**Full-size scientific subsatellite with folding booms, on a display stand**

**Who needs it and why**
- A space institute wants a flight-equivalent subsatellite for electric and magnetic wave measurements. It will serve for ground tests, teaching and display.
- We build one a year, to order. This is a premium product: correct function comes before cost.

**Measurements**
- Two crossed probe pairs, each at least 1.5 m apart, and a third pair at least 2 m apart.
- Each probe weighs up to 0.3 kg. One of the third pair has a gold surface, for comparison.
- Two magnetic search coils, and a magnetometer well away from the body.

**Size and mass**
- Folded: within a circle of 0.9 m.
- Open on its stand: within a circle of 2.6 m, and 1.5 m high.
- At most 60 kg with the stand.

**Duty and environment**
- Survives 10 g in any direction while folded, then vacuum and full sun.
- Opens once in weightlessness and stays open. On the ground a person may help.
- It is not steered toward the sun, so it must collect power with the sun on any side.
- Cold-gas thrusters: at least 2.5 litres of nitrogen stored at 100 bar, fed at 2 bar.

**Must fit**
- The carrier: four M6 bolts on a 176 mm square, each with a 90-degree cone of 14 mm mouth.
- A 12 V supply.
- Nothing may release or fire while it sits on the carrier or the stand.

**Making and service**
- Our trade is precision machining, with sheet-metal work and some welding.
- There is no money for moulds or dies that serve one order.
- Electronics must be reachable with hand tools.

The designer's answer:

**1. What the brief turns into**

- Launch: 54 kg, with the stand counted in for margin, at 10 g is 5.3 kN, in any direction, with everything folded.
- Opening: each boom moves once, with no weight to lift, and then hits a stop.
- Display: the open booms hang under their own weight, and the craft stands on four points.

**2. A body with cells on every side**

The tower takes the top face and the gas unit the bottom. A straight-sided prism would then get no sun along its axis. I choose a body of 18 squares and 8 triangles, 560 mm across flats. Sixteen squares carry panels of about 2.9 W (17 V, 0.17 A). With the sun straight above, the four upper sloping panels can still give 4 × 0.71 × 2.9 = 8 W, less what the booms' shadows cost.

Four flaps add area. Their cells are on the underside when open, which faces outward when folded, so they also work before release.

**3. A short path for 10 g**

- The carrier's bolts enter four stainless cups in the base plate. A side load at the body's centre pulls one cup with 5.3 × 280/249 = 6.0 kN. Tightened to 25 N m, the M12 × 1 thread holds about 25/(0.2 × 0.012) = 10 kN.
- Between a cup and the load cylinder's flange, the 8 mm base plate bends over 19.5 mm. If 50 mm of its width carries the pull, that is 6,000 × 19.5/533 = 220 MPa, the tightest place in this path. At two cups an M5 switch hole lies in that width, and its notch is not in this sum.
- A turned load cylinder, with a 3 mm wall, joins base plate and lower deck. Its two windows leave a bending modulus of about 31,000 mm³, so 5.3 kN acting 242 mm higher gives about 41 MPa. The strip of flange and wall below each window lies right over a cup. As a clamped beam of 620 mm³ it sees about 6,000 × 110/(8 × 620) = 133 MPa. Aluminium 6061-T6 yields near 276 MPa.
- Eight milled ribs carry the belt and sloping skins, the upper deck and the top plate. The corner skins screw to the decks. The ribs' ends sit in shallow seats, so screws clamp the joints and do not locate them.

**4. Upper booms: one bend, no elbow**

Each of the four is a 12 × 1.5 mm aluminium tube with a fixed 38-degree bend. It opens to 30 degrees above level and folds through 82 degrees, so the outer length hangs vertical beside the belt (30 − 82 − 38 = −90). An elbow joint would do the same, but needs four more springs and latches. The probe centres end up 1.72 m apart.

Red folding links steady each boom sideways; the latch bears its weight.

**5. Lower booms: cranked round the body**

Their pins sit 215 mm from the centre plane, inside the belt's 280 mm. A straight tube folded upward would run into the belt. Bends of 45 and 19 degrees lead the tube out, up the belt and in beside the tower. The span is 2.26 m.

The price is a low crank: with the body's centre 415 mm up, the unloaded tube would clear the table by only 3 mm. A 0.3 kg probe bends it there by about 2.9 × 360² × (3 × 907 − 360)/(6 × 69,000 × 696) = 3 mm, so it could touch. The stand therefore holds the centre 20 mm higher, at 435 mm, which leaves 3 + 20 − 3 = 20 mm.

**6. One hinge for all six**

Motors and gears would add mass and drive circuits for a single movement, so springs do it.

- A milled fork holds a milled hub on a 6 mm stainless pin. The pin's head is the spring's arbor.
- The spring gives 0.37 N m open, 0.74 on a folded upper boom and 0.84 on a lower one.
- A lower boom arrives with (0.37 + 0.84)/2 × 1.80 rad = 1.1 J. I estimate 17 N m at the stop. On the tube's 116 mm³ that is 147 MPa.
- A sprung pin with a 5-degree taper then drops into the hub. Its hole lags by 0.25 mm, so the taper wedges the hub against its stop without play.
- On the ground, an upper probe alone needs 0.3 × 9.81 × 0.81 = 2.4 N m. The spring cannot lift that; a hand does.

Twelve burn-wire units release the nylon ties. Folded upper booms rest by ball-ended posts in cups on the belt. Lower booms rest in a vee on the belt and in a cup on an arm of the tower.

**7. Probes and coils that do not disturb the fields**

- The 80 mm probes are turned aluminium shells around a preamplifier, insulated from the boom by a nylon bush. Adhesive on the outer half's thread would shut the board in, so a flush M2 set screw locks that half. Its end presses in a seat in the threaded ring, which is marked through the half's hole before the board goes in. Five carry conducting graphite paint. The gold one absorbs about 0.25 of the sunlight and radiates only 0.03: (1361 × 0.25/(4 × 5.67 × 10⁻⁸ × 0.03))^¼ = 473 K, or 200 °C, less what the stem leads off. Small graphite dots, which absorb 0.92 and radiate 0.8, must cover about a fifth of it. The whole then absorbs 0.38 and radiates 0.18: (1361 × 0.38/(4 × 5.67 × 10⁻⁸ × 0.18))^¼ = 335 K, or 62 °C. Whether four fifths of gold still serve the comparison is for the institute to say.
- Search coils sit in phenolic sleeves. The metal rings round them are slit, because a closed ring would be a shorted turn.
- The magnetometer stands on a mast above the tower. A bar magnet in the body aligns the craft with the Earth's field, so its steady share must be measured and subtracted.

**8. Gas near the centre**

- Two spun stainless halves are butt-welded to a turned ring, for about 3.2 litres. At 100 bar the 5 mm sphere sees about 10 × 90/(2 × 5) = 90 MPa and the ring's band 10 × 82/8 = 103 MPa. The 304 yields at 205 MPa.
- A looped pipe takes up the misfit between tank and regulator. At 2 bar the gas reaches eight valves through a chamber in the valve bowl.

**9. Power, safety and leads**

- Two 12 V, 4 Ah nickel-cadmium batteries feed the bus.
- Two plunger switches in the base plate are held in by the stand's posts, and by the carrier if it has a like shoulder: a face 13 mm inward from the bolt's axis and 6 mm below the plate. Releases and valves have their own armed bus, which stays dead while a plunger is pressed.
- The main boards sit in six milled boxes with screwed lids. Leads run in a ring harness under the upper deck.
- Upper probe leads run inside the tubes and lower ones along them, each with a slack loop at the hinge. Panels, flaps and booms unplug under the panels or on the tower box.

**10. A light stand**

The legs are S355 tube, 16 × 2.5 mm (312 mm³). A quarter of 54 kg, 186 mm from the bar's axis, gives 132 × 186/312 = 79 MPa. If only two posts touch while the craft is lowered, it is 158 MPa, and a sudden set-down can double that to 316 MPa. S235 would yield at 235, so the whole stand is of S355, which yields at 355. That margin of 1.1 still calls for slow lowering.

**11. Making a single craft**

Nothing needs a mould or die; the spun tank halves need one turned mandrel.

- **Frame, forks, hubs, boxes:** milled from plate or solid, with internal corners rounded where a cutter has to turn.
- **Rings, bowl, pins, probes:** turned from bar or thick tube.
- **Skins, panels, flaps:** laser-cut 2 mm sheet, bent where needed at a 2 mm inside radius.
- **Booms, stand legs, gas pipe:** bent tube. All boom bends share a 50 mm radius.
- **Stand:** TIG-welded, then painted.
- **Bought:** cells, batteries, valves, regulator, sensors, connectors, release units and fasteners.

**12. Assembly and service**

1. Weld tank and stand; pressure-test the tank.
2. Join base plate, cups, base ring, load cylinder and lower deck. Fit the tank, then the bowl with regulator and pipe. A spanner reaches the tank's union through the cylinder's windows.
3. Fit five boxes and four ribs, slide in the upper deck with its batteries, then add the other ribs.
4. Add top plate and tower. Close the sloping and corner skins and the lower triangles.
5. Lay the harness through the open belt, plug in, then close the upper triangles and the belt.
6. Fit the belt's cradles and the feet of the lower hinges, then the two panels under those hinges, then hinges, booms, latches, links and mast; then flaps, remaining panels and aerials.
7. Bolt to the stand and insert the safety plug.

For service, a panel and its skin unscrew with hand tools, once the triangles, flap hinge or boom fittings screwed to that skin are off; the skin stays on its leads. Box lids have enough loose lead to lie beside their boxes.

**13. Check against the brief**

| Target | Verdict |
|---|---|
| Crossed pairs, 1.5 m | Met: 1.72 m |
| Third pair, 2 m | Met: 2.26 m |
| Probe of 0.3 kg | To be tested: weigh each probe; at 0.3 kg an open lower boom clears the table by 20 mm |
| Gold probe | Missed: gold fitted, but full sun can drive it toward 200 °C, beyond its plug's limit; it needs the graphite dots, the institute's word on them and then a thermal test |
| Coils and distant magnetometer | Two coils fitted; magnetometer 0.58 m above the top face, with the bar magnet's effect to be measured |
| Folded, 0.9 m circle | Rigid parts met: 0.77 m over the coils; tied aerials to be tested |
| Open, 2.6 m circle and 1.5 m high | Met: 2.34 m and 1.35 m |
| 60 kg with stand | 54 kg estimated; to be weighed |
| 10 g folded | Cups and load cylinder hold by calculation; the base plate has little margin, so the whole craft is to be tested, after the notch at the switch holes is worked out and the plate thickened if it would yield there |
| Vacuum and sun | Missed for the gold probe, too hot by calculation; the rest to be tested |
| Opens once, stays open | To be tested with the booms' weight relieved |
| Sun from any side | Cells face all round; shadows from flaps and booms to be tested |
| 2.5 litres at 100 bar, fed at 2 bar | Volume met: 3.2 litres; pressure and flow to be tested |
| Carrier fit, 12 V | Bolts and cones met: M6 on a 176 mm square, 90 degrees, 14 mm mouth; 12 V met: ten 1.2 V cells in each battery. Room for the gas unit, which hangs 118 mm below the base plate, and for the four UHF aerials round it, which reach 84 mm below the plate, is not shown: the institute must confirm it |
| No release on carrier or stand | Provided by the armed bus; to be tested. Whether the carrier has faces that press the plungers is still to be asked; without them it needs two added |
| No moulds or dies | Met; one spinning mandrel is needed |
| Electronics reached with hand tools | Met: the lids of boxes and pods unscrew, and so does a probe's outer half once its set screw is out; that screw is to be tested at 10 g for its grip and for the half's electrical contact with the ring |
| Cost | Not costed |

Two weak spots remain in the electrics. The batteries contain cadmium, and the radio circuits and the probes' negative supply still need bench tests. Before release the institute must say whether it may take cadmium; if not, nickel-metal hydride cells have to replace it.

The model below lacks one change, the graphite dots on the gold probe. Next, settle that coating with the institute, then test the probe hot. This holds up release.

design.py (build123d, millimetres) builds the pieces and their assembly, and ends with product, the parts list, where each made piece names the folder of its shop programs. Its other words: bodies: what moves as one, the first standing still; joins: how the copies of a body hold; joints: a tree, each at 0 in the pose drawn; stops: copies that meet at the end of a range; loops: pins that close a linkage; springs: their two ends; cables: drawn only; order: each copy with the way it comes from, and how far; show: about six seconds of the product at work; yearly: how many are made in a year; spec: the ratings, loads, sizes and flows of such a product; drives: what moves each axis; tools: tool points with their payload. Part 1 of 5:

FILE: design.py
from itertools import count
from math import acos, asin, atan, atan2, cos, degrees, hypot, radians, sin, sqrt, tan
from typing import NamedTuple

from build123d import *


# Body: 18 squares and 8 triangles. Heights are from its centre.
HALF = 280
CENTRE_Z = 435  # bent by its probe, an open lower boom clears the table by 20 mm
SKIN = 2
FRAME = HALF - SKIN
EDGE = 2 * HALF / (1 + sqrt(2))
TRIANGLE_DISTANCE = (HALF + EDGE) / sqrt(3)
TRIANGLE_INRADIUS = EDGE / sqrt(12)
LIP_ANGLE = degrees(atan(1 / sqrt(2)))
QUARTERS = (0, 90, 180, 270)
CORNERS = (45, 135, 225, 315)
FACE_SIDE = 230
BEND_R = 2
LIP_WIDTH, LIP_ROOT, LIP_TIP = 21, 216, 150
TRIANGLE_SEAM, TRIANGLE_SCREW_IN, TRIANGLE_SCREW_PITCH = 1, 11, 60
TRIANGLE_BORDER, TRIANGLE_RECESS, TRIANGLE_RECESS_R = 18, 0.8, 10
LEAD_HOLE, TRUNK_SLOT = 10, 7
RING_GROMMET, POD_GROMMET = (LEAD_HOLE, 7, 12, 1, 6.3), (4, 3.2, 6, 0.8, 7)  # hole, bore, flange, its thickness and the groove
GROMMET, SMALL_GROMMET = (12, 8, 15, 1.5), (6, 4, 9, 0.8)  # hole, bore, flange and its thickness
DOWEL_D, DOWEL_LENGTH = 3, 12  # the spring pins that clock hinges and mast

# Frame
RIB_T, RIB_DEPTH, RIB_OFFSET = 10, 20, 96
RIB_FOOT_X, RIB_SCREW_X = 103, 109
RIB_NOTCH_W, RIB_NOTCH_DEPTH = 16, 5
LEDGE_REACH, LEDGE_H, LEDGE_RELIEF_R, LEDGE_LEAD_IN = 15, 12, 3.5, 1
RIB_SEAT, RIB_SEAT_PLAY, RIB_SEAT_R, RIB_SEAT_LEAD_IN = 2.5, 0.2, 3.5, 0.8
DECK_T, DECK_Z, DECK_PLAY = 8, 96, 0.2
DECK_HALF = FRAME - RIB_DEPTH
DECK_FACE = DECK_Z - DECK_T / 2
WINDOW_D, WINDOW_R = 100, 205
BAY_WINDOW, BATTERY_WINDOW = (70, 50), (50, 130)
PLATE_T = 8
PLATE_INNER = HALF - PLATE_T
PLATE_WAY_D, PLATE_WAY = 28, (70, 72)
PLATE_GROMMET = (PLATE_WAY_D, 24, 32, 1.5, PLATE_T)  # a harness plug passes through it
LIFT_PITCH = 184  # four M8 threads for lifting eyes
CORE_BORE, CORE_WAIST, CORE_D, CORE_FLANGE = 186, 192, 210, 14
CORE_PCD, CORE_SCREWS = 198, 8
CORE_LENGTH = PLATE_INNER - DECK_Z - DECK_T / 2
CORE_WINDOW, CORE_WINDOW_R, CORE_WINDOW_Z = (110, 50), 15, 55  # a spanner swings through these on the tank's union
ROD_D, ROD_HOLE, ROD_LENGTH, ROD_V = 3, 3.3, 206, 56

# Solar panels and flaps
PANEL, PANEL_T, PANEL_GAP = 204, 2, 10
PANEL_SCREW_V = 78
PANEL_LEAD_V = 40
CELL_T, CELL_H, CELL_ROW, CELL_BUS_GAP, CELL_CORNER = 0.5, 17.5, 19.2, 3, 3
CELL_ROWS, CELL_ROWS_BELOW = 9, 4
WIDE_CELL, NARROW_CELL, EVEN_CELL, COLUMN_GAP = 35, 16, 32, 4
FLAP_R, FLAP_Z, FLAP_ANGLE = 292, 122, 32
FLAP_FOLD = 135 - FLAP_ANGLE  # folded, it lies parallel to the sloping skin
FLAP_START, FLAP_DROP, FLAP_EYE, FLAP_EAR, FLAP_TAIL_W = 8, 5.5, 5, 18, 180
FLAP_PIN_D, FLAP_PIN_HOLE, FLAP_PIN_LENGTH, FLAP_PLAY = 4, 4.1, 216, 0.5
FLAP_TAB_S, FLAP_TAB_W, TIE_HOLE = 200, 16, 3
FLAP_LEAD_S, FLAP_LEAD_U, FLAP_LEAD_V = 40, 50, -108
STRIP_FROM, STRIP_TO, STRIP_SCREW_Z = 101, 115.5, 109
STRIP_HALF = PANEL / 2 + FLAP_PLAY + SKIN

# Base ring and gas system
RING_D, RING_BORE, RING_H, RING_FLANGE, RING_SPIGOT = 188, 176, 36, 6, 12
BOWL_D, BOWL_BORE, BOWL_BAND, BOWL_H, BOWL_FLOOR_D, BOWL_SPIGOT = 182, 164, 14, 46, 120, 12
BOWL_SEAT, BOWL_FLOOR, BOWL_SCREWS = 28, 8, 6
PLENUM_D, PLENUM_LID_D, PLENUM_LID_T, PLENUM_PCD, PLENUM_SCREWS = 102, 130, 4, 118, 6
PLENUM_SPIGOT, SEAL_BORE, SEAL_CORD, SEAL_GROOVE = 6, 98, 2, 2.65
VALVES, VALVE_R, VALVE_D, VALVE_H = 8, 47, 14, 28
FILL_AZIMUTH, HARNESS_AZIMUTH = 200, 247.5
TANK_R, TANK_WALL, TANK_FLAT_R, TANK_PORT, TANK_RING_T = 85, 5, 20, 20, 8
TANK_BAND, TANK_BAND_BORE, WELD_BACKING, WELD_LAND, WELD_BEVEL = 28, 164, 3, 1, 50
BOSS_D, BOSS_H = 30, 12
REGULATOR_D, REGULATOR_H, UNION_H, PIPE_D, PIPE_WALL, PIPE_SEAT, PIPE_NUT = 36, 55, 8, 6, 1, 12, 14
PIPE_LOOP, PIPE_BEND_R = 60, 15
FILL_PIPE_D, FILL_PIPE_WALL, FILL_NUT_AF, FILL_NUT_H, FILL_STUD, FILL_PORT_R = 3, 0.5, 7, 8, 10, 22

# Seats for the carrier's cones and release bolts, which the stand uses too
CUP_XY, CUP_AF, CUP_H, CUP_THREAD_D, CUP_STUD = 88, 16, 5, 12, 9
CUP_CONE_D, CUP_CONE_DEPTH, CUP_GAP = 14, 3, 1
SEPARATION_IN, SEPARATION_LENGTH, PLUNGER_D, PLUNGER_H = 13, 22, 2.5, 1

# Equipment
BOX_L, BOX_W, BOX_H, BOX_WALL, BOX_FLOOR, BOX_LID_T, BOX_R = 124, 100, 60, 4, 3, 3, 190
BOX_SCREW_IN, SOCKET_PITCH = 4.5, 60
BOARD_L, BOARD_W, BOARD_T, BOARD_HOLES = 104, 80, 1.6, (92, 68)
COAX_PLUG_X, COAX_PLUG_PITCH, AERIALS = -40, 8, 8
BAYS = {"Power": 0, "Control": 90, "Radio": 135, "Driver": 180, "Amplifier": 270}
BATTERY_L, BATTERY_W, BATTERY_H, BATTERY_WALL, BATTERY_R = 176, 76, 69, 4.5, 153
CELL_D, CELL_LENGTH = 33, 61.5  # IEC KR 33/62, size D
PACK_H, BATTERY_FLOOR = CELL_LENGTH + 1.5, 4  # with straps and an insulating sheet at each end
BATTERY_SCREW_IN, BATTERY_POLES = 5.5, [(s * CELL_D / 2, 2 * CELL_D) for s in (-1, 1)]
MAGNET_D, MAGNET_LENGTH, HOLDER_D, HOLDER_FLANGE_D, HOLDER_PCD, HOLDER_T = 24, 120, 30, 60, 46, 5
HOLDER_BORE, HOLDER_DEPTH = MAGNET_D + 0.5, MAGNET_LENGTH + 0.2
RING_R, CLIP_BORE, CLIP_T, CLIP_W, CLIP_REACH, CLIPS = 225, 28, 2, 12, 22, 8  # the ring harness and its clips
LINE_AF, LINE_SOCKET_L, LINE_PLUG_L, LINE_THREAD, LINE_START = 6.5, 24, 22, 4, 22  # IEC 61076-2-105 M5 connectors under the panels
LID_SOCKET_PCD, LID_SOCKET_COUNT, LID_SOCKET_AF, LID_SOCKET_H = 76, 16, 8, 8  # the same connectors on the tower box's lid
EDGE_MOUTH, PROBE_LINE_V, SWITCH_LINE_V = 108, -90, 56  # a lower boom's sockets look out from under the panel's edge

# Fittings on the skin
SOCKET_STUD, SOCKET_D, SOCKET_FLANGE, SOCKET_H, PLUG_D, PLUG_H = 12, 16, 2, 12, 20, 34
SOCKET_REAR, SOCKET_NUT, STUD_NUT = 8, (14, 2), (8, 2.5)  # nuts: across flats and height
TEST_ROWS, TEST_PITCH, TEST_ROW_PITCH, TEST_FIRST_ROW = (4, 3, 2), 34, 31, -33
SENSOR_D, SENSOR_LENGTH, SENSOR_R, SENSOR_AZIMUTH = 48, 150, 229, 315
SENSOR_BORE, SENSOR_TOP, SENSOR_PCD, DETECTOR_LENGTH = 40, 12, 30, 120
SENSOR_SLOT, SENSOR_SLOT_Y = (51, 90), 20
PHOTOMETER_AT, PHOTOMETER_D, PHOTOMETER_H = (82, -50), 26, 60
STUD_D, STUD_PITCH, STUD_LENGTH = 5, 0.5, 7
MARGIN_U = 107.5
RELEASE_Z, RELEASE_SIZE, RELEASE_CUP_D = -109, (30, 12, 8), 9
FEED_D, FEED_H, FEED_STUD, VHF_AT, UHF_AT = 10, 14, 12, (MARGIN_U, 39), (106, 71)
FEED_LENGTH, FEED_SCREW_PITCH, FEED_PEG_D, FEED_PEG_X = 22, 12, 3, 8
TAPE_W, TAPE_T, TAPE_FOOT, TAPE_BEND_R = 10, 0.5, 14, 4
VHF_LIFT, VHF_SHAPE, COMMAND_SHAPE = 43, (230, 38, 340), (150, 74, 430)
VHF_SWING, VHF_ASIDE = 9, 1.5  # away from the flap
UHF_DROP, UHF_LENGTH = 24, 170
CRADLE_V, CRADLE_W, CRADLE_L, CRADLE_SCREW_PITCH, CRADLE_RELIEF_W, CRADLE_RELIEF = 51, 26, 32, 18, 6, 10

# Tower and mast
LEG_FOOT_R, LEG_LEAN, LEG_RISE, LEG_T, LEG_FOOT_W, LEG_TOP_W = 114, 15.5, 220, 12, 60, 34
LEG_WINDOWS = ((34, 42), (86, 38), (130, 28))
LEG_FOOT_PITCH, LEG_TOP_PITCH, LEG_EYE_X = 44, 18, 178
HEAD_Z = HALF + LEG_RISE
HEAD_SIDE, HEAD_T, HEAD_WAY_D, HEAD_ARM_W = 106, 6, 18, 32
SEAT_T, SEAT_W, SEAT_TOP, SEAT_MARGIN = 12, 32, 8, 2
SEAT_SCREW_PITCH = 20
LACING_Z = 433
COLUMN_SIDE, COLUMN_H, COLUMN_SCREW_PITCH = 60, 76, 42
DRUM_D, DRUM_H, DRUM_WALL, DRUM_TOP = 80, 30, 5, 4
NECK_D, NECK_H, MAST_DRUM_D, MAST_DRUM_H, MAST_CLAMP_Z = 30, 26, 54, 36, 14
MAST_SPIGOT_D, MAST_SPIGOT, MAST_DOWEL_R = 16, 20, 11.5
MAST_D, MAST_WALL, MAST_LENGTH, MAST_SEAT, MAST_WAY_D = 14, 1.5, 290, 56, 10
MAST_HOLE_D, MAST_HOLE_PITCH, MAST_HOLES = 5, 18, 11
FLUXGATE_D, FLUXGATE_H, FLUXGATE_SEAT, FLUXGATE_SCREW_R = 36, 56, 16, 15
COUNTER_SIZE, COUNTER_X = (130, 20, 16), 112

# Boom hinge: x points away from the fork's base, z along the pin
FORK_W, FORK_GAP, FORK_BACK, FORK_FLOOR, FORK_NOSE = 28, 16.2, 20, 14, 19
FORK_TOP, FORK_TAIL, FORK_SCREWS_Y, FORK_DOWELS_Y = 29, 36, (24, -26), (17, -17)
HUB_W, HUB_REACH, HUB_SOCKET, HUB_DOWEL_X, HUB_RELIEF_R = 16, 46, 24, 33, 17
OPEN_ANGLE, UPPER_FOLD, LOWER_FOLD = 30, 82, 103
PIN_D, PIN_PLAY, PIN_TAIL, ARBOR_D, ARBOR_LENGTH, ARBOR_FLANGE_D = 6, 0.04, 3, 15, 26, 24
ANCHOR_AT, ANCHOR_DEPTH, PROXIMITY_AT, PROXIMITY_LENGTH = (-15, -22), 11, (-10.5, 11.5), 20
SEEN_ANGLE, SCALLOP_D, SCALLOP_DEPTH, FOLD_RELIEF = 2, 12, 2, 3
LATCH_R, LATCH_TRAVEL, LATCH_NOSE, LATCH_COLLAR, LATCH_BORE, LATCH_END, LATCH_D = 12, 4.5, 4, 10, 6, 28, 12
LATCH_SPRING_D, LATCH_WIRE, LATCH_COILS, LATCH_FREE = 5.4, 0.5, 9, 24
LATCH_TAIL_HOLE, LATCH_TAPER, LATCH_OFFSET, LATCH_PLAY, LATCH_SPARE = 3.2, 5, 0.25, 0.04, 1.5
LATCH_FITTED = LATCH_END - 2 - LATCH_COLLAR
UPPER_PIN_Z = 550
UPPER_PIN_R = COLUMN_SIDE / 2 + FORK_BACK
LOWER_PIN, LOWER_TILT = (215, -118, -235), 28
FOOT_TONGUE_T, FOOT_TONGUE_W, FOOT_SCREWS_V, FOOT_DOWELS_V = 6, 16, (-30, -2), (-41, 8)

# Booms: lengths from corner to corner, and the bends between them
TUBE_D, TUBE_WALL, TUBE_BEND_R = 12, 1.5, 50
UPPER_LENGTHS, UPPER_BENDS = (445, 343), (-38,)
LOWER_LENGTHS, LOWER_BENDS = (122, 303, 435), (-45, -19)
TUBE_PORT_D, UPPER_PORT_X, LOWER_PORT_BACK = 7, 135, 48
LEAD_LIFT, TIE_BUNDLE_R, TIE_W, TIE_T, TIE_HEAD = 7.5, 1.7, 2.5, 1, (3.6, 5, 4.7)
ROOT_TIE_X, COIL_TIES_X, LOWER_TIES_X = 102, (165, 235), ((82,), (60, 250), (60, 195, 330))
COLLAR_D, COLLAR_LENGTH, COLLAR_SOCKET, COLLAR_NOSE = 18, 38, 28, 8
POST_D, POST_SHANK_D, POST_HEAD_D, POST_SLANT, POST_NUB = 5, 6, 8, 35, 4
LOWER_POST_BACK, LOWER_POST_REACH = 18, 30
BALL_LIFT = RELEASE_SIZE[2] - RELEASE_CUP_D / 2 + POST_HEAD_D / sqrt(2)  # a post's ball in its cup, over the release unit's base
SPHERE_D, UPPER_REACH, LOWER_REACH = 80, 85, 115
SPHERE_WALL, SPHERE_THREAD_D, SPHERE_THREAD, SPHERE_POLE, SPHERE_FLOOR = 2.5, 76, 6, 32, 35
PROBE_RING_OUT, PROBE_LEDGE, PROBE_RING_BORE, PROBE_BOARD_D, PROBE_SCREW_R, SPANNER_HOLE = 5.5, 5, 56, 70, 31.5, 3
SHELL_SCREW_LENGTH, SHELL_SCREW_SINK = 3, 0.2  # the set screw lies just under the sphere's surface
STEM_D, STEM_BORE, STEM_PITCH, BUSH_THREAD_D, BUSH_D, BUSH_FLANGE = 8, 4, 1, 14, 18, 4
COIL_D, COIL_LENGTH, COIL_START, COIL_LIFT, COIL_WALL = 20, 220, -15, 49, 2
SADDLE_D, SADDLE_LENGTH, SADDLE_START, COIL_POST_T = 16, 64, 66, 3
COIL_POST_SLIT = 1.5  # so that the ring is no shorted turn
POD_L, POD_W, POD_H, POD_X, POD_LIFT, POD_LID_T = 88, 20, 24, 351, 12, 2
POD_END, POD_WALL, POD_FLOOR, POD_SCREW_PITCH, POD_LEAD_Z = 7, 2, 4, 62, 10
POD_BOARD, POD_PLUG_X, POD_RECESS = (72, 15), 18, 2.5
SLEEVE_D, SLEEVE_T = 17, 10

# Red stays under the upper booms
STAY_W, STAY_T, STAY_SLOT, STAY_END_SLOT, STAY_KNEE_SLOT = 20, 8, 10.2, 11, 29
UPPER_STAY, LOWER_STAY, STAY_BOOM_X, STAY_BOOM_DROP, STAY_EYE_H = 82, 58, 73, 13, 9.5
STAY_TONGUE, STAY_HOLE_D, STAY_PIN_D, STAY_PIVOT_D = 10, 5, 3, 3.2

# Stand
STAND_SIDE, BAR_D, STAND_LEG_D = 620, 16, 16
STAND_SLOPE, STAND_BEND_R, STAND_POST_D, STAND_POST_H, STAND_ARM_DROP, STAND_ARM_SEAT = 48, 32, 30, 30, 18, 5
STAND_WALL, STAND_LEG_START, STAND_SEAT_PLAY = 2.5, 2, 0.5  # each end of a leg stands in a drilled seat and is TIG-welded all round
STAND_SEAT_D = STAND_LEG_D + STAND_SEAT_PLAY

# Standard fasteners
PITCH = {2: 0.4, 3: 0.5, 4: 0.7, 5: 0.8, 6: 1, 8: 1.25}
CLEARANCE = {2: 2.4, 3: 3.4, 4: 4.5, 5: 5.5, 6: 6.6}
CAP_HEAD = {2: (3.8, 1.5), 3: (5.5, 2.5), 4: (7, 3), 5: (8.5, 4), 6: (10, 5)}  # ISO 4762: diameter, key
BUTTON_HEAD = {3: (5.7, 1.65, 2), 4: (7.6, 2.2, 2.5)}  # ISO 7380: diameter, height, key
E_CLIP = {3.2: (7, 0.6), 5: (11, 0.7)}  # DIN 6799, by groove: outside, thickness
STANDOFF_AF, STANDOFF_STUD, STANDOFF_THREAD, STANDOFF_UNDERCUT = 5.5, 6, 6, 0.75
CLINCH = {3: (4.2, 6.3, 1.5), 5: (6.4, 8.7, 2)}  # self-clinching nut: shank, body, height
CLINCH_SHANK = 0.9

UP, DOWN = (0, 0, 1), (0, 0, -1)
ON_BASE = (Align.CENTER, Align.CENTER, Align.MIN)
UNDER_BASE = (Align.CENTER, Align.CENTER, Align.MAX)


class Bore(NamedTuple):
    """A drilled, reamed or tapped hole. Its depth is that of the full diameter, or of the thread."""

    at: tuple
    along: tuple
    d: float
    depth: float
    blind: bool = False
    pitch: float = 0
    reamed: bool = False

    @property
    def drilled_depth(self):
        return self.depth + 3 * self.pitch * self.blind

    @property
    def reversed(self):
        """A through hole, from its other end."""
        return self._replace(at=tuple(Vector(self.at) + Vector(self.along) * self.depth), along=tuple(-c for c in self.along))

    def seat(self, stack=0):
        """Where a screw sits that passes through a stack of other pieces into this hole."""
        way = Vector(self.along).normalized()
        return Plane(Vector(self.at) - way * stack, z_dir=-way).location


class Coil(NamedTuple):
    """A right-handed torsion spring about z: the first leg leaves the coil at start, the second after wrap."""

    radius: float
    wire: float
    pitch: float
    start: float
    wrap: float
    legs: tuple
    preload: float

    @property
    def height(self):
        return self.pitch * self.wrap / 360

    def leg(self, end):
        """Root and tip of the first (0) or second (1) leg."""
        angle = self.start + end * self.wrap
        root = Vector(*polar(self.radius, angle), end * self.height)
        return root, root + Vector(*polar(self.legs[end], angle + (90 if end else -90)))


def polar(radius, angle):
    return radius * cos(radians(angle)), radius * sin(radians(angle))


def point(place, *local):
    return (place * Pos(*local)).position


def heading(place, *local):
    return point(place, *local) - place.position


def circle_of(pcd, number, first=0):
    return [polar(pcd / 2, first + 360 * k / number) for k in range(number)]


def grid(x_pitch, y_pitch):
    return [(sx * x_pitch / 2, sy * y_pitch / 2) for sx in (-1, 1) for sy in (-1, 1)]


def clear(at, along, m, depth):
    return Bore(at, along, CLEARANCE[m], depth)


def tapped(at, along, m, depth, blind=False, pitch=None):
    return Bore(at, along, m, depth, blind, pitch or PITCH[m])


def stud_hole(at, along, depth):
    return tapped(at, along, STUD_D, depth, pitch=STUD_PITCH)


def dowel_hole(at, along, depth=DOWEL_LENGTH / 2 + 0.5, blind=True):
    return Bore(at, along, DOWEL_D, depth, blind)


def radial(radius, azimuth, z):
    """Mouth and direction of a hole in the side of a round piece."""
    return (*polar(radius, azimuth), z), (*polar(-1, azimuth), 0)


def half_section(*corners):
    """A turned piece's half section from (r, z) corners; (r, z, radius) is reached by an arc, anticlockwise if positive."""
    edges = []
    for a, b in zip(corners, corners[1:] + corners[:1]):
        p, q = Vector(*a[:2]), Vector(*b[:2])
        if len(b) == 3:
            rise = abs(b[2]) - sqrt(b[2] ** 2 - (q - p).length ** 2 / 4)
            out = (q - p).normalized().cross(Vector(0, 0, b[2])).normalized()
            edges.append(Edge.make_three_point_arc(p, (p + q) / 2 + out * rise, q))
        elif (q - p).length > 1e-6:
            edges.append(Edge.make_line(p, q))
    return Plane.XZ * Face(Wire(edges))


def drill_point(d):
    return d / 2 / tan(radians(59))


def drill(bores):
    """Cuts holes into the part that is being built; a blind one ends in the drill's 118 degree point."""
    cutters = []
    for b in bores:
        core, end = (b.d - b.pitch) / 2, b.drilled_depth
        floor = [(core, b.depth), (core, end), (0, end + drill_point(2 * core))] if b.blind else [(0, end)]
        cutter = Solid.revolve(half_section((0, 0), (b.d / 2, 0), (b.d / 2, b.depth), *floor), 360, Axis.Z)
        cutters.append(Plane(b.at, z_dir=b.along) * cutter)
    add(cutters, mode=Mode.SUBTRACT)


def fold(start, length, angle, radius=BEND_R, thickness=SKIN):
    """Adds a sheet's bend. start lies on the inner face, x onward, z toward the bend's centre. Returns the flange's inner face."""
    strip = Pos(0, 0, -thickness / 2) * Rot(0, 90, 0) * Face.make_rect(thickness, length)
    revolve(start * strip, Axis(start.from_local_coords((0, 0, radius)), -start.y_dir), angle)
    return Plane(start.location * Pos(0, 0, radius) * Rot(0, -angle, 0) * Pos(0, 0, -radius))


def corner_points(points, vertices):
    return [v for v in vertices if any(hypot(v.X - x, v.Y - y) < 1e-3 for x, y in points)]


def leg_frames(start, lengths, bends):
    """A frame at the start of each straight of a bent tube, and one at its end."""
    frames = [start]
    for length, bend in zip(lengths, (*bends, 0)):
        frames.append(frames[-1] * Pos(length, 0, 0) * Rot(0, 0, bend))
    return frames


def sweep_tube(corners, radius, d, wall=0):
    """Adds a tube or rod that is bent through the corners."""
    with BuildLine(mode=Mode.PRIVATE) as path:
        FilletPolyline(*corners, radius=radius)
    section = Face(Wire.make_circle(d / 2), [Wire.make_circle(d / 2 - wall)] if wall else [])
    sweep(Plane(corners[0], z_dir=Vector(corners[1]) - Vector(corners[0])) * section, Wire(path.edges()))


def leg_heading(radius, length, offset):
    """The angle at which a spring's leg leaves its coil so that its tip lies offset from the axis."""
    return degrees(asin(offset / hypot(radius, length)) - atan2(radius, length))


# Frame


def rib_face(elevation, v):
    """Mouth and direction of a hole in a rib's outer edge, v along the face of that elevation."""
    n, t = Vector(*polar(1, elevation)), Vector(*polar(1, elevation + 90))
    return tuple(n * FRAME + t * v), tuple(-n)


RIB_END = PLATE_INNER + RIB_SEAT
CRADLE_SCREWS_V = [CRADLE_V + s * CRADLE_SCREW_PITCH / 2 for s in (-1, 1)]
RIB_END_HOLES = [tapped((RIB_SCREW_X, s * RIB_END, 0), (0, -s, 0), 4, 12, True) for s in (-1, 1)]
RIB_DECK_HOLES = [clear((FRAME - RIB_NOTCH_DEPTH, s * DECK_Z, 0), (-1, 0, 0), 4, RIB_DEPTH - RIB_NOTCH_DEPTH) for s in (-1, 1)]
RIB_HOLES = [
    *RIB_END_HOLES,
    *RIB_DECK_HOLES,
    *[tapped(*rib_face(e, s * PANEL_SCREW_V), 3, 7, True) for e in (-45, 0, 45) for s in (-1, 1)],
    *[tapped(*rib_face(-45, v), 4, 9.5, True) for v in FOOT_SCREWS_V],
    *[dowel_hole(*rib_face(-45, v)) for v in FOOT_DOWELS_V],
    *[tapped(*rib_face(0, v), 4, 9.5, True) for v in (*CRADLE_SCREWS_V, STRIP_SCREW_Z)],
]
ROD_SEATS = [Vector(*polar(FRAME - RIB_DEPTH / 2, s * 45)) + Vector(*polar(ROD_V, s * 135)) for s in (-1, 1)]
RIB_HOLES += [Bore((p.X, p.Y, RIB_T / 2), DOWN, ROD_HOLE, RIB_T) for p in ROD_SEATS]


def make_rib():
    """Its faces are milled, so that its ends fit the seats of the end plates. Its ledge carries the upper deck."""
    outer, inner, foot = FRAME * sqrt(2), DECK_HALF * sqrt(2), PLATE_INNER - RIB_DEPTH
    floor = FRAME - RIB_NOTCH_DEPTH
    knee, ankle = (DECK_HALF, inner - DECK_HALF), (inner - foot, foot)
    notch = [(floor, DECK_Z + s * RIB_NOTCH_W / 2) for s in (-1, 1)]
    with BuildPart() as rib:
        with BuildSketch() as outline:
            Polygon((FRAME, 0), (FRAME, outer - FRAME), (outer - RIB_END, RIB_END), (RIB_FOOT_X, RIB_END),
                    (RIB_FOOT_X, foot), ankle, knee, (DECK_HALF, 0), align=None)
            with Locations((FRAME, DECK_Z)):
                Rectangle(2 * RIB_NOTCH_DEPTH, RIB_NOTCH_W, mode=Mode.SUBTRACT)  # room for the deck screw's head
            fillet(corner_points([knee, ankle], outline.vertices()), 8)
            fillet(corner_points(notch, outline.vertices()), 3.5)
            mirror(about=Plane.XZ)
            with Locations((DECK_HALF, DECK_FACE)):
                Rectangle(LEDGE_REACH, LEDGE_H, align=Align.MAX)
            with Locations((DECK_HALF - LEDGE_RELIEF_R, DECK_FACE)):
                Circle(LEDGE_RELIEF_R, mode=Mode.SUBTRACT)  # room for the deck's sharp edge
            fillet(corner_points([(DECK_HALF, DECK_FACE - LEDGE_H)], outline.vertices()), 3.5)
            chamfer(corner_points([(DECK_HALF - LEDGE_REACH, DECK_FACE)], outline.vertices()), LEDGE_LEAD_IN)
        extrude(amount=RIB_T / 2, both=True)
        drill(RIB_HOLES)
    return rib.part


def turned_by(azimuth, x, y):
    return (Rot(0, 0, azimuth) * Pos(x, y)).position.X, (Rot(0, 0, azimuth) * Pos(x, y)).position.Y


def deck_edge(azimuth, distance, u):
    return (*turned_by(azimuth, distance, u), DECK_T / 2), (*polar(-1, azimuth), 0)


CORE_CIRCLE = circle_of(CORE_PCD, CORE_SCREWS, 22.5)
SENSOR_CIRCLE = circle_of(SENSOR_PCD, 3)
HOLDER_CIRCLE = circle_of(HOLDER_PCD, 4, 45)
BOARD_GRID = grid(*BOARD_HOLES)
BATTERY_GRID = grid(BATTERY_W - 2 * BATTERY_SCREW_IN, BATTERY_L - 2 * BATTERY_SCREW_IN)
BATTERY_SIDES = (90, 270)
DECK_RIM_HOLES = [
    *[tapped(*deck_edge(a, DECK_HALF, s * RIB_OFFSET), 4, 11.5, True) for a in QUARTERS for s in (-1, 1)],
    *[tapped(*deck_edge(a, FRAME, s * PANEL_SCREW_V), 3, 7, True) for a in CORNERS for s in (-1, 1)],
]
LOWER_DECK_HOLES = [
    *DECK_RIM_HOLES,
    *[clear((x, y, DECK_T), DOWN, 5, DECK_T) for x, y in CORE_CIRCLE],
    *[tapped((*turned_by(a, BOX_R + x, y), DECK_T), DOWN, 3, DECK_T) for a in BAYS.values() for x, y in BOARD_GRID],
    *[clear((*turned_by(SENSOR_AZIMUTH, SENSOR_R + x, y), DECK_T), DOWN, 4, DECK_T) for x, y in SENSOR_CIRCLE],
    Bore((*polar(SENSOR_R, SENSOR_AZIMUTH), DECK_T), DOWN, LEAD_HOLE, DECK_T),
]
CLIP_AZIMUTHS = [360 * (k + 0.5) / CLIPS for k in range(CLIPS)]
CLIP_HOLES = [tapped((*polar(RING_R + CLIP_REACH, a), 0), UP, 4, DECK_T) for a in CLIP_AZIMUTHS]
UPPER_DECK_HOLES = [
    *DECK_RIM_HOLES,
    *CLIP_HOLES,
    *[clear((*turned_by(a, BATTERY_R + x, y), DECK_T), DOWN, 4, DECK_T) for a in BATTERY_SIDES for x, y in BATTERY_GRID],
    *[tapped((x, y, DECK_T), DOWN, 4, DECK_T) for x, y in HOLDER_CIRCLE],
]


def deck(bays, bay_radius, bay_size, windows, holes, centre=0, play=0):
    with BuildPart() as plate:
        with BuildSketch():
            Rectangle(2 * DECK_HALF - play, 2 * DECK_HALF)
            Rectangle(2 * FRAME, 2 * FRAME, rotation=45, mode=Mode.INTERSECT)
            with Locations(*[Rot(0, 0, a) * Pos(bay_radius, 0) for a in bays]):
                RectangleRounded(*bay_size, 12, mode=Mode.SUBTRACT)
            with Locations(*[polar(WINDOW_R, a) for a in windows]):
                Circle(WINDOW_D / 2, mode=Mode.SUBTRACT)
            if centre:
                Circle(centre / 2, mode=Mode.SUBTRACT)
        extrude(amount=DECK_T)
        drill(holes)
    return plate.part


def make_lower_deck():
    return deck(BAYS.values(), BOX_R, BAY_WINDOW, (45, 225), LOWER_DECK_HOLES, CORE_BORE)


def make_upper_deck():
    """It slides in along y between four ribs, led by its cut corners."""
    return deck(QUARTERS, BATTERY_R, BATTERY_WINDOW, CORNERS, UPPER_DECK_HOLES, play=DECK_PLAY)


LEG_LENGTH = LEG_RISE / cos(radians(LEG_LEAN))
LEG_FOOT_MID = LEG_FOOT_R - LEG_T / 2 / cos(radians(LEG_LEAN))
LEG_TOP_MID = LEG_FOOT_MID - LEG_RISE * tan(radians(LEG_LEAN))
PLATE_RIB_HOLES = [clear((*turned_by(a, RIB_SCREW_X, s * RIB_OFFSET), PLATE_T), DOWN, 4, PLATE_T) for a in QUARTERS for s in (-1, 1)]
PLATE_LEG_HOLES = [clear((*turned_by(a, LEG_FOOT_MID, s * LEG_FOOT_PITCH / 2), PLATE_T), DOWN, 4, PLATE_T) for a in QUARTERS for s in (-1, 1)]
TOP_PLATE_HOLES = [
    *PLATE_RIB_HOLES,
    *PLATE_LEG_HOLES,
    *[tapped((x, y, PLATE_T), DOWN, 3, PLATE_T) for x, y in BOARD_GRID],
    Bore((*PLATE_WAY, PLATE_T), DOWN, PLATE_WAY_D, PLATE_T),
    stud_hole((*PHOTOMETER_AT, PLATE_T), DOWN, PLATE_T),
    *[tapped((x, y, PLATE_T), DOWN, 8, PLATE_T) for x, y in grid(LIFT_PITCH, LIFT_PITCH)],
]
CUP_R = CUP_XY * sqrt(2)
SEPARATION_AZIMUTHS = CORNERS[::2]
BASE_PLATE_HOLES = [
    *PLATE_RIB_HOLES,
    *[clear((x, y, PLATE_T), DOWN, 5, PLATE_T) for x, y in CORE_CIRCLE],
    *[tapped((*polar(CUP_R, a), PLATE_T), DOWN, CUP_THREAD_D, PLATE_T, pitch=1) for a in CORNERS],
    *[clear((*turned_by(a, *UHF_AT), PLATE_T), DOWN, STUD_D, PLATE_T) for a in QUARTERS],
    *[stud_hole((*polar(CUP_R - SEPARATION_IN, a), PLATE_T), DOWN, PLATE_T) for a in SEPARATION_AZIMUTHS],
]
RIB_SEAT_SIZE = (FACE_SIDE / 2 - RIB_FOOT_X + 3 * RIB_SEAT_R, RIB_T + RIB_SEAT_PLAY)
RIB_SEAT_PLACES = [Pos(RIB_FOOT_X - RIB_SEAT_R + RIB_SEAT_SIZE[0] / 2, s * RIB_OFFSET) for s in (-1, 1)]


def rib_seat():
    """The hollow of a seat, with its lead-in. The plate's inner face is z = 0, and the plate lies above it."""
    with BuildPart() as seat:
        for wider, depth, taper in ((RIB_SEAT_LEAD_IN, RIB_SEAT_LEAD_IN, 45), (0, RIB_SEAT, 0)):
            with BuildSketch():
                RectangleRounded(*[size + 2 * wider for size in RIB_SEAT_SIZE], RIB_SEAT_R + wider)
            extrude(amount=depth, taper=taper)
    return seat.part


def end_plate(holes, inner_face, centre=0):
    seat = inner_face * rib_seat()
    with BuildPart() as plate:
        with BuildSketch():
            RectangleRounded(FACE_SIDE, FACE_SIDE, 6)
            if centre:
                Circle(centre / 2, mode=Mode.SUBTRACT)
        extrude(amount=PLATE_T)
        with Locations(*[Rot(0, 0, a) * place for a in QUARTERS for place in RIB_SEAT_PLACES]):
            add(seat, mode=Mode.SUBTRACT)
        drill(holes)
    return plate.part


def make_top_plate():
    return end_plate(TOP_PLATE_HOLES, Pos())


def make_base_plate():
    return end_plate(BASE_PLATE_HOLES, Pos(0, 0, PLATE_T) * Rot(180, 0, 0), CORE_BORE)


CUP_HOLE = tapped((0, 0, CUP_STUD), DOWN, 6, CUP_STUD + CUP_H - CUP_CONE_DEPTH)


def make_separation_cup():
    """The cone takes the side load and an M6 bolt the pull. The carrier's bolts let go, and its springs push on the flange.

    Its hexagon is tightened to 25 N m, which preloads the thread to 10 kN against 6 kN at 10 g.
    """
    mouth, floor, corner = CUP_CONE_D / 2, CUP_CONE_DEPTH - CUP_H, 0.6 * CUP_AF
    with BuildPart() as cup:
        revolve(half_section((0, floor), (mouth - CUP_CONE_DEPTH, floor), (mouth, -CUP_H), (CUP_AF / 2 - 0.1, -CUP_H), (corner, 1 - CUP_H), (corner, 0),
                             *threaded_end(CUP_THREAD_D, 1, CUP_STUD), (0, CUP_STUD)), Axis.Z)
        with BuildSketch():
            RegularPolygon(CUP_AF / 2, 6, major_radius=False)
        extrude(amount=CUP_STUD, both=True, mode=Mode.INTERSECT)
        drill([CUP_HOLE])
    return cup.part


def make_separation_switch():
    with BuildPart() as switch:
        Cylinder(PLUNGER_D / 2, SEPARATION_LENGTH, align=ON_BASE)
        with Locations((0, 0, PLUNGER_H)):
            Cylinder(STUD_D / 2, SEPARATION_LENGTH - PLUNGER_H, align=ON_BASE)
    return switch.part


CORE_HOLES = [tapped((x, y, z), way, 5, CORE_FLANGE) for z, way in ((0, UP), (CORE_LENGTH, DOWN)) for x, y in CORE_CIRCLE]


def make_load_cylinder():
    bore, waist, rim, top = CORE_BORE / 2, CORE_WAIST / 2, CORE_D / 2, CORE_LENGTH
    with BuildPart() as cylinder:
        revolve(half_section((bore + 0.5, 0), (rim, 0), (rim, CORE_FLANGE), (waist, CORE_FLANGE), (waist, top - CORE_FLANGE),
                             (rim, top - CORE_FLANGE), (rim, top), (bore + 0.5, top), (bore, top - 0.5), (bore, 0.5)), Axis.Z)
        with BuildSketch(Plane.YZ):
            with Locations((0, CORE_WINDOW_Z)):
                RectangleRounded(*CORE_WINDOW, CORE_WINDOW_R)
        extrude(amount=rim, both=True, mode=Mode.SUBTRACT)
        drill(CORE_HOLES)
    return cylinder.part


def make_damping_rod():
    with BuildPart() as rod:
        Cylinder(ROD_D / 2, ROD_LENGTH)
    return rod.part


# Skins: the outer face lies on z = 0

PANEL_GRID = grid(2 * RIB_OFFSET, 2 * PANEL_SCREW_V)
SKIN_HOLES = [*[clear((x, y, 0), DOWN, 3, SKIN) for x, y in PANEL_GRID], Bore((0, 0, 0), DOWN, GROMMET[0], SKIN)]
BELT_SKIN_HOLES = [
    *SKIN_HOLES,
    *[clear((s * RIB_OFFSET, STRIP_SCREW_Z, 0), DOWN, 4, SKIN) for s in (-1, 1)],
    *[clear((-RIB_OFFSET, v, 0), DOWN, 4, SKIN) for v in CRADLE_SCREWS_V],
    clear((0, RELEASE_Z, 0), DOWN, STUD_D, SKIN),
]


def flat_plate(length, width, thickness, radius, holes):
    with BuildPart() as plate:
        with BuildSketch():
            RectangleRounded(length, width, radius)
        extrude(amount=-thickness)
        drill(holes)
    return plate.part


def make_belt_skin():
    return flat_plate(FACE_SIDE, FACE_SIDE, SKIN, 2, BELT_SKIN_HOLES)


def lip_hole(hand, v):
    """Mouth and direction of a hole in the lip that carries a triangle."""
    along, inward = Vector(*polar(1, -LIP_ANGLE)), Vector(*polar(1, -LIP_ANGLE - 90))
    p = Vector(EDGE / 2, 0) + along * TRIANGLE_SCREW_IN + inward * SKIN
    return (hand * p.X, v, p.Y), (hand * inward.X, 0, inward.Y)


TWO_SCREWS = (-TRIANGLE_SCREW_PITCH, TRIANGLE_SCREW_PITCH)
THREE_SCREWS = (*TWO_SCREWS, 0)
LIP_HOLES, LOWER_LIP_HOLES = ([Bore(*lip_hole(hand, v), CLINCH[3][0], SKIN) for hand in (-1, 1) for v in row] for row in (THREE_SCREWS, TWO_SCREWS))
LIP_STUD_HOLES = [Bore(*lip_hole(hand, 0), CLINCH[STUD_D][0], SKIN) for hand in (-1, 1)]
FLAP_RELEASE_AT = (MARGIN_U, (FLAP_Z - FLAP_R) / sqrt(2) + FLAP_TAB_S)
MARGIN_HOLES = [
    *[clear((*at, 0), DOWN, STUD_D, SKIN) for at in (VHF_AT, FLAP_RELEASE_AT)],
    Bore((MARGIN_U, VHF_AT[1] - FEED_PEG_X, 0), DOWN, FEED_PEG_D + 0.1, SKIN),
]
UPPER_SKIN_HOLES = [*SKIN_HOLES, *LIP_HOLES, *MARGIN_HOLES]
LOWER_SKIN_HOLES = [
    *SKIN_HOLES,
    *LOWER_LIP_HOLES,
    *[clear((-RIB_OFFSET, v, 0), DOWN, 4, SKIN) for v in FOOT_SCREWS_V],
    *[clear((-RIB_OFFSET, v, 0), DOWN, DOWEL_D, SKIN) for v in FOOT_DOWELS_V],
    *LIP_STUD_HOLES,
]


def lipped_skin(holes):
    flat = EDGE / 2 - SKIN / sin(radians(LIP_ANGLE)) - (BEND_R + SKIN) * tan(radians(LIP_ANGLE / 2))
    with BuildPart() as skin:
        with BuildSketch():
            Rectangle(2 * flat, FACE_SIDE)
        extrude(amount=-SKIN)
        for hand in (-1, 1):
            lip = fold(Plane((hand * flat, 0, -SKIN), x_dir=(hand, 0, 0), z_dir=DOWN), LIP_ROOT, LIP_ANGLE)
            with BuildSketch(lip):
                Polygon((0, -LIP_ROOT / 2), (LIP_WIDTH, -LIP_TIP / 2), (LIP_WIDTH, LIP_TIP / 2), (0, LIP_ROOT / 2), align=None)
            extrude(amount=-SKIN)
        drill(holes)
    return skin.part


def make_corner_skin():
    return lipped_skin(SKIN_HOLES + LIP_HOLES)


def make_upper_skin():
    return lipped_skin(UPPER_SKIN_HOLES)


def make_lower_skin():
    return lipped_skin(LOWER_SKIN_HOLES)


def triangle_edge(azimuth, v):
    return (*turned_by(azimuth, TRIANGLE_INRADIUS - TRIANGLE_SCREW_IN, v), 0)


SLOPING_EDGES, LEVEL_EDGE = (150, 30), 270
TRIANGLE_HOLES, LOWER_TRIANGLE_HOLES = (
    [clear(triangle_edge(a, v), DOWN, 3, SKIN) for a in (*SLOPING_EDGES, LEVEL_EDGE) for v in (THREE_SCREWS if a == LEVEL_EDGE else row)]
    for row in (THREE_SCREWS, TWO_SCREWS)
)
TRIANGLE_FLOOR = SKIN - TRIANGLE_RECESS
TEST_SOCKET_HOLES = [
    Bore(((k - (number - 1) / 2) * TEST_PITCH, TEST_FIRST_ROW + row * TEST_ROW_PITCH, 0), DOWN, SOCKET_STUD + 0.3, SKIN)
    for row, number in enumerate(TEST_ROWS) for k in range(number)
]
SUN_SENSOR_HOLES = [clear(triangle_edge(a, 0), DOWN, STUD_D, SKIN) for a in SLOPING_EDGES]
SOCKET_PLATE_HOLES = [*LOWER_TRIANGLE_HOLES, *TEST_SOCKET_HOLES, SUN_SENSOR_HOLES[0]]
SENSOR_PLATE_HOLES = [*LOWER_TRIANGLE_HOLES, SUN_SENSOR_HOLES[1]]


def triangle_recess():
    with BuildSketch() as recess:
        RegularPolygon(TRIANGLE_INRADIUS - TRIANGLE_BORDER, 3, major_radius=False, rotation=90)
        fillet(recess.vertices(), TRIANGLE_RECESS_R)
    return recess.sketch


def triangle(holes, slot=False, recessed=True):
    """Without its recess it is the blank that the laser cuts."""
    with BuildPart() as plate:
        with BuildSketch() as outline:
            RegularPolygon(TRIANGLE_INRADIUS - TRIANGLE_SEAM, 3, major_radius=False, rotation=90)
            fillet(outline.vertices(), 2)
            if slot:
                with Locations((0, SENSOR_SLOT_Y)):
                    SlotOverall(SENSOR_SLOT[1], SENSOR_SLOT[0], rotation=90, mode=Mode.SUBTRACT)
        extrude(amount=-SKIN)
        if recessed:
            extrude(triangle_recess(), -TRIANGLE_RECESS, mode=Mode.SUBTRACT)
        drill(holes)
    return plate.part


def make_triangle():
    return triangle(TRIANGLE_HOLES)


def make_lower_triangle():
    return triangle(LOWER_TRIANGLE_HOLES)


def make_socket_plate():
    return triangle(SOCKET_PLATE_HOLES)


def make_sensor_plate():
    return triangle(SENSOR_PLATE_HOLES, slot=True)


# Solar panels and flaps

PANEL_HOLES = [*[clear((x, y, 0), DOWN, 3, PANEL_T) for x, y in PANEL_GRID], Bore((0, PANEL_LEAD_V, 0), DOWN, 5, PANEL_T)]


def make_panel_plate():
    return flat_plate(PANEL, PANEL, PANEL_T, 2, PANEL_HOLES)


def cell_string(widths):
    """Columns of cells under their cover glasses, with the interconnects between them."""
    rows = [(k - (CELL_ROWS - 1) / 2) * CELL_ROW + CELL_BUS_GAP / 2 * (1 if k >= CELL_ROWS_BELOW else -1) for k in range(CELL_ROWS)]
    span = sum(widths) + COLUMN_GAP * (len(widths) - 1)
    with BuildPart() as cells:
        with BuildSketch():
            for k, width in enumerate(widths):
                x = sum(widths[:k]) + k * COLUMN_GAP + width / 2 - span / 2
                used = rows[:-1] + [rows[-1] - CELL_H / 4] if width == NARROW_CELL else rows
                a, b = width / 2, CELL_H / 2
                with Locations(*[(x, y) for y in used]):
                    Polygon((a, b - CELL_CORNER), (a - CELL_CORNER, b), (CELL_CORNER - a, b), (-a, b - CELL_CORNER),
                            (-a, CELL_CORNER - b), (CELL_CORNER - a, -b), (a - CELL_CORNER, -b), (a, CELL_CORNER - b), align=None)
                with Locations((x, 0)):
                    Rectangle(2, rows[-1] - rows[0])
            with Locations((0, rows[0])):
                Rectangle(span - widths[0], 1.5)
        extrude(amount=CELL_T)
    return cells.part


def make_belt_cells():
    return cell_string((WIDE_CELL, WIDE_CELL, NARROW_CELL, WIDE_CELL, WIDE_CELL))


def make_upper_cells():
    return cell_string((EVEN_CELL,) * 5)


FLAP_TAIL = (FLAP_R - HALF - SKIN + FLAP_DROP * sin(radians(FLAP_ANGLE))) / cos(radians(FLAP_ANGLE))  # lands on the hinge strip
FLAP_TAB_H = (FLAP_R + FLAP_Z) / sqrt(2) - HALF - RELEASE_SIZE[2]  # folded, its edge lands on the release unit
FLAP_HOLES = [
    *[Bore((0, s * PANEL / 2, 0), (0, -s, 0), FLAP_PIN_HOLE, PANEL_T) for s in (-1, 1)],
    Bore((FLAP_TAB_S, MARGIN_U + PANEL_T / 2, FLAP_TAB_H - 1.5 * TIE_HOLE), (0, -1, 0), TIE_HOLE, PANEL_T),
    Bore((FLAP_LEAD_S, FLAP_LEAD_U, -FLAP_DROP), DOWN, 5, PANEL_T),
]

def make_flap():
    """The hinge runs along y through the origin; the cells lie on the underside. The tab at its tip passes beside the fixed panel."""
    flat, ear_x, tab_flat = PANEL / 2 - PANEL_T - BEND_R, FLAP_EAR / 2 - FLAP_EYE, MARGIN_U - PANEL_T / 2 - BEND_R
    with BuildPart() as flap:
        with BuildSketch(Plane.XY.offset(-FLAP_DROP)):
            with Locations((FLAP_START + PANEL / 2, 0)):
                RectangleRounded(PANEL, PANEL, 2)
            with Locations((-FLAP_TAIL, 0)):
                Rectangle(FLAP_TAIL, FLAP_TAIL_W, align=(Align.MIN, Align.CENTER))
            with Locations(*[(ear_x, s * (flat + BEND_R)) for s in (-1, 1)]):
                Rectangle(FLAP_EAR + 2 * PANEL_T, 2 * (BEND_R + PANEL_T) + 1, mode=Mode.SUBTRACT)  # bend relief
            with Locations((ear_x, 0)):
                Rectangle(FLAP_EAR, 2 * flat)
            with Locations((FLAP_TAB_S, 0)):
                Rectangle(FLAP_TAB_W, tab_flat, align=(Align.CENTER, Align.MIN))
        extrude(amount=-PANEL_T)
        for hand in (-1, 1):
            ear = fold(Plane((ear_x, hand * flat, -FLAP_DROP), x_dir=(0, hand, 0), z_dir=UP), FLAP_EAR, 90)
            with BuildSketch(ear):
                Rectangle(FLAP_DROP - BEND_R + FLAP_EYE, FLAP_EAR, align=(Align.MIN, Align.CENTER))
            extrude(amount=-PANEL_T)
        fillet(flap.edges().filter_by(Axis.Y).group_by(Axis.Z)[-1], 3)
        tab = fold(Plane((FLAP_TAB_S, tab_flat, -FLAP_DROP), x_dir=(0, 1, 0), z_dir=UP), FLAP_TAB_W, 90)
        with BuildSketch(tab):
            Rectangle(FLAP_DROP - BEND_R + FLAP_TAB_H, FLAP_TAB_W, align=(Align.MIN, Align.CENTER))
        extrude(amount=-PANEL_T)
        drill(FLAP_HOLES)
    return flap.part


STRIP_SCREW_HOLES = [clear((s * RIB_OFFSET, STRIP_SCREW_Z, SKIN), DOWN, 4, SKIN) for s in (-1, 1)]
STRIP_HOLES = [*STRIP_SCREW_HOLES, *[Bore((s * STRIP_HALF, FLAP_Z, FLAP_R - HALF), (-s, 0, 0), FLAP_PIN_HOLE, SKIN) for s in (-1, 1)]]


def make_hinge_strip():
    flat, middle, width = STRIP_HALF - SKIN - BEND_R, (STRIP_FROM + STRIP_TO) / 2, STRIP_TO - STRIP_FROM
    top, nose = FLAP_R - HALF - SKIN - BEND_R + FLAP_EYE, FLAP_Z - middle + FLAP_EYE
    with BuildPart() as strip:
        with BuildSketch():
            with Locations((0, middle)):
                Rectangle(2 * flat, width)
        extrude(amount=SKIN)
        for hand in (-1, 1):
            ear = fold(Plane((hand * flat, middle, SKIN), x_dir=(hand, 0, 0), z_dir=UP), width, 90)
            corners = [(0, -width / 2), (top, -width / 2), (top, nose), (top - 2 * FLAP_EYE, nose), (top - 2 * FLAP_EYE, width / 2), (0, width / 2)]
            corners = [(x, hand * y) for x, y in corners][::hand]
            with BuildSketch(ear) as outline:
                Polygon(*corners, align=None)
                fillet([v for v in outline.vertices() if v.X > top - 1 or abs(v.Y) > nose - 1], 4)
            extrude(amount=-SKIN)
        drill(STRIP_HOLES)
    return strip.part


FLAP_CLIP_Z = STRIP_HALF + 0.4
FLAP_GROOVE_D, FLAP_GROOVE_W = 3.2, 0.7


def make_flap_pin():
    r, groove, end = FLAP_PIN_D / 2, FLAP_GROOVE_D / 2, FLAP_PIN_LENGTH / 2
    half = [(r, FLAP_CLIP_Z), (groove, FLAP_CLIP_Z), (groove, FLAP_CLIP_Z + FLAP_GROOVE_W), (r, FLAP_CLIP_Z + FLAP_GROOVE_W),
            (r, end - 0.4), (r - 0.4, end), (0, end)]
    with BuildPart() as pin:
        revolve(half_section(*[(x, -z) for x, z in reversed(half)], *half), Axis.Z)
    return pin.part


def torsion_spring(coil):
    (root, tip), (last_root, last_tip) = coil.leg(0), coil.leg(1)
    parts = round(coil.wrap / 360)
    turn = Edge.make_helix(coil.pitch, coil.height / parts, coil.radius)
    turns = [Pos(0, 0, coil.height * k / parts) * Rot(0, 0, coil.start + coil.wrap * k / parts) * turn for k in range(parts)]
    with BuildPart() as spring:
        with BuildSketch(Plane(tip, z_dir=root - tip)):
            Circle(coil.wire / 2)
        sweep(path=Wire([Edge.make_line(tip, root), *turns, Edge.make_line(last_root, last_tip)]), is_frenet=True)
    return spring.part


def flap_coil(radius=3, wire=1.4, pitch=2, turns=26, legs=(25, 30), preload=110):
    first = leg_heading(radius + wire / 2, legs[0], FLAP_DROP)
    second = leg_heading(radius + wire / 2, legs[1], (FLAP_R + FLAP_Z) / sqrt(2) - HALF)
    start, end = first + 90, FLAP_ANGLE - 135 - second - 90
    return Coil(radius, wire, pitch, start, (end - start) % 360 + 360 * turns, legs, preload)


FLAP_COIL = flap_coil()


def make_flap_spring():
    return torsion_spring(FLAP_COIL)


# Base ring and gas system

RING_FLANGE_HOLES = [clear((x, y, -RING_FLANGE), UP, 5, RING_FLANGE) for x, y in CORE_CIRCLE]
RING_WALL = (RING_D - RING_BORE) / 2
BOWL_SCREW_AZIMUTHS = [360 * k / BOWL_SCREWS + 30 for k in range(BOWL_SCREWS)]
RING_BOWL_HOLES = [clear(*radial(RING_D / 2, a, BOWL_SPIGOT / 2 - RING_H), 4, RING_WALL + 1) for a in BOWL_SCREW_AZIMUTHS]
HARNESS_Z = -17.5
RING_HOLES = [*RING_FLANGE_HOLES, *RING_BOWL_HOLES, Bore(*radial(RING_D / 2, HARNESS_AZIMUTH, HARNESS_Z), LEAD_HOLE, RING_WALL + 1)]


def make_base_ring():
    """The valves' trunk stays on the bowl with its plug, and comes into its hole through a slot from the rim."""
    bore, spigot, wall, rim = RING_BORE / 2, CORE_BORE / 2 - 0.05, RING_D / 2, CORE_D / 2
    with BuildPart() as ring:
        revolve(half_section((bore + 0.5, -RING_H), (wall - 1, -RING_H), (wall, 1 - RING_H), (wall, -RING_FLANGE), (rim, -RING_FLANGE), (rim, 0),
                             (spigot, 0), (spigot, RING_SPIGOT - 1), (spigot - 1, RING_SPIGOT), (bore, RING_SPIGOT), (bore, 0.5 - RING_H)), Axis.Z)
        drill(RING_HOLES)
        with Locations(Rot(0, 0, HARNESS_AZIMUTH) * Pos(wall, 0, HARNESS_Z)):
            Box(3 * RING_WALL, TRUNK_SLOT, RING_H, align=UNDER_BASE, mode=Mode.SUBTRACT)
    return ring.part


PORT_D, PORT_PITCH, PORT_STUD = 10, 1, 8  # M10 x 1 gas ports
PLENUM_CIRCLE = circle_of(PLENUM_PCD, PLENUM_SCREWS)
VALVE_AZIMUTHS = [HARNESS_AZIMUTH + 360 * k / VALVES for k in range(VALVES)]
VALVE_HOLES = [tapped((*polar(VALVE_R, a), -BOWL_H), UP, 6, BOWL_FLOOR) for a in VALVE_AZIMUTHS]
FILL_HOLE = tapped(*radial(BOWL_D / 2, FILL_AZIMUTH, -BOWL_BAND / 2), PORT_D, (BOWL_D - BOWL_BORE) / 2 + 1, pitch=PORT_PITCH)
BOWL_HOLES = [
    *VALVE_HOLES,
    FILL_HOLE,
    *[tapped((x, y, -BOWL_SEAT), DOWN, 4, 7.5, True) for x, y in PLENUM_CIRCLE],
    *[tapped(*radial(RING_BORE / 2, a, BOWL_SPIGOT / 2), 4, (RING_BORE - BOWL_BORE) / 2 + 1) for a in BOWL_SCREW_AZIMUTHS],
]


def make_valve_bowl():
    bore, spigot, plenum, floor = BOWL_BORE / 2, RING_BORE / 2 - 0.05, PLENUM_D / 2, BOWL_FLOOR - BOWL_H
    with BuildPart() as bowl:
        revolve(half_section((0, -BOWL_H), (BOWL_FLOOR_D / 2, -BOWL_H), (BOWL_D / 2, -BOWL_BAND, 45), (BOWL_D / 2, 0), (spigot, 0),
                             (spigot, BOWL_SPIGOT - 1), (spigot - 1, BOWL_SPIGOT), (bore, BOWL_SPIGOT), (bore, -BOWL_BAND),
                             (PLENUM_LID_D / 2 + 3, -BOWL_SEAT), (plenum + 0.6, -BOWL_SEAT), (plenum, -BOWL_SEAT - 1), (plenum, floor), (0, floor)), Axis.Z)
        drill(BOWL_HOLES)
    return bowl.part


SEAL_Z = -PLENUM_SPIGOT / 2 - 0.3
PLENUM_LID_SCREW_HOLES = [clear((x, y, PLENUM_LID_T), DOWN, 4, PLENUM_LID_T) for x, y in PLENUM_CIRCLE]
PLENUM_LID_HOLES = [*PLENUM_LID_SCREW_HOLES, tapped((0, 0, PLENUM_LID_T), DOWN, PORT_D, PLENUM_LID_T + PLENUM_SPIGOT, pitch=PORT_PITCH)]


def make_plenum_lid():
    spigot, groove = PLENUM_D / 2 - 0.05, PLENUM_D / 2 - 0.8 * SEAL_CORD
    low, high = SEAL_Z - SEAL_GROOVE / 2, SEAL_Z + SEAL_GROOVE / 2
    with BuildPart() as lid:
        revolve(half_section((0, -PLENUM_SPIGOT), (spigot - 0.4, -PLENUM_SPIGOT), (spigot, 0.4 - PLENUM_SPIGOT), (spigot, low), (groove, low), (groove, high),
                             (spigot, high), (spigot, 0), (PLENUM_LID_D / 2, 0), (PLENUM_LID_D / 2, PLENUM_LID_T), (0, PLENUM_LID_T)), Axis.Z)
        drill(PLENUM_LID_HOLES)
    return lid.part


def make_plenum_seal():
    with BuildPart() as seal:
        Torus((SEAL_BORE + SEAL_CORD) / 2, SEAL_CORD / 2)
    return seal.part


TANK_DEPTH = sqrt(TANK_R**2 - TANK_FLAT_R**2)


def make_tank_half():
    """The tank holds 3.2 litres of nitrogen at 100 bar, which stresses the sphere's wall to 90 MPa and its girth seams to 83."""
    outer = TANK_R + TANK_WALL
    heel = sqrt(outer**2 - (TANK_DEPTH + TANK_WALL) ** 2)
    with BuildPart() as half:
        revolve(half_section((TANK_PORT / 2, -TANK_WALL), (heel, -TANK_WALL), (outer, TANK_DEPTH, outer), (TANK_R, TANK_DEPTH),
                             (TANK_FLAT_R, 0, -TANK_R), (TANK_PORT / 2, 0)), Axis.Z)
    return half.part


TANK_RING_HOLES = [clear((x, y, TANK_RING_T), DOWN, 5, TANK_RING_T) for x, y in CORE_CIRCLE]
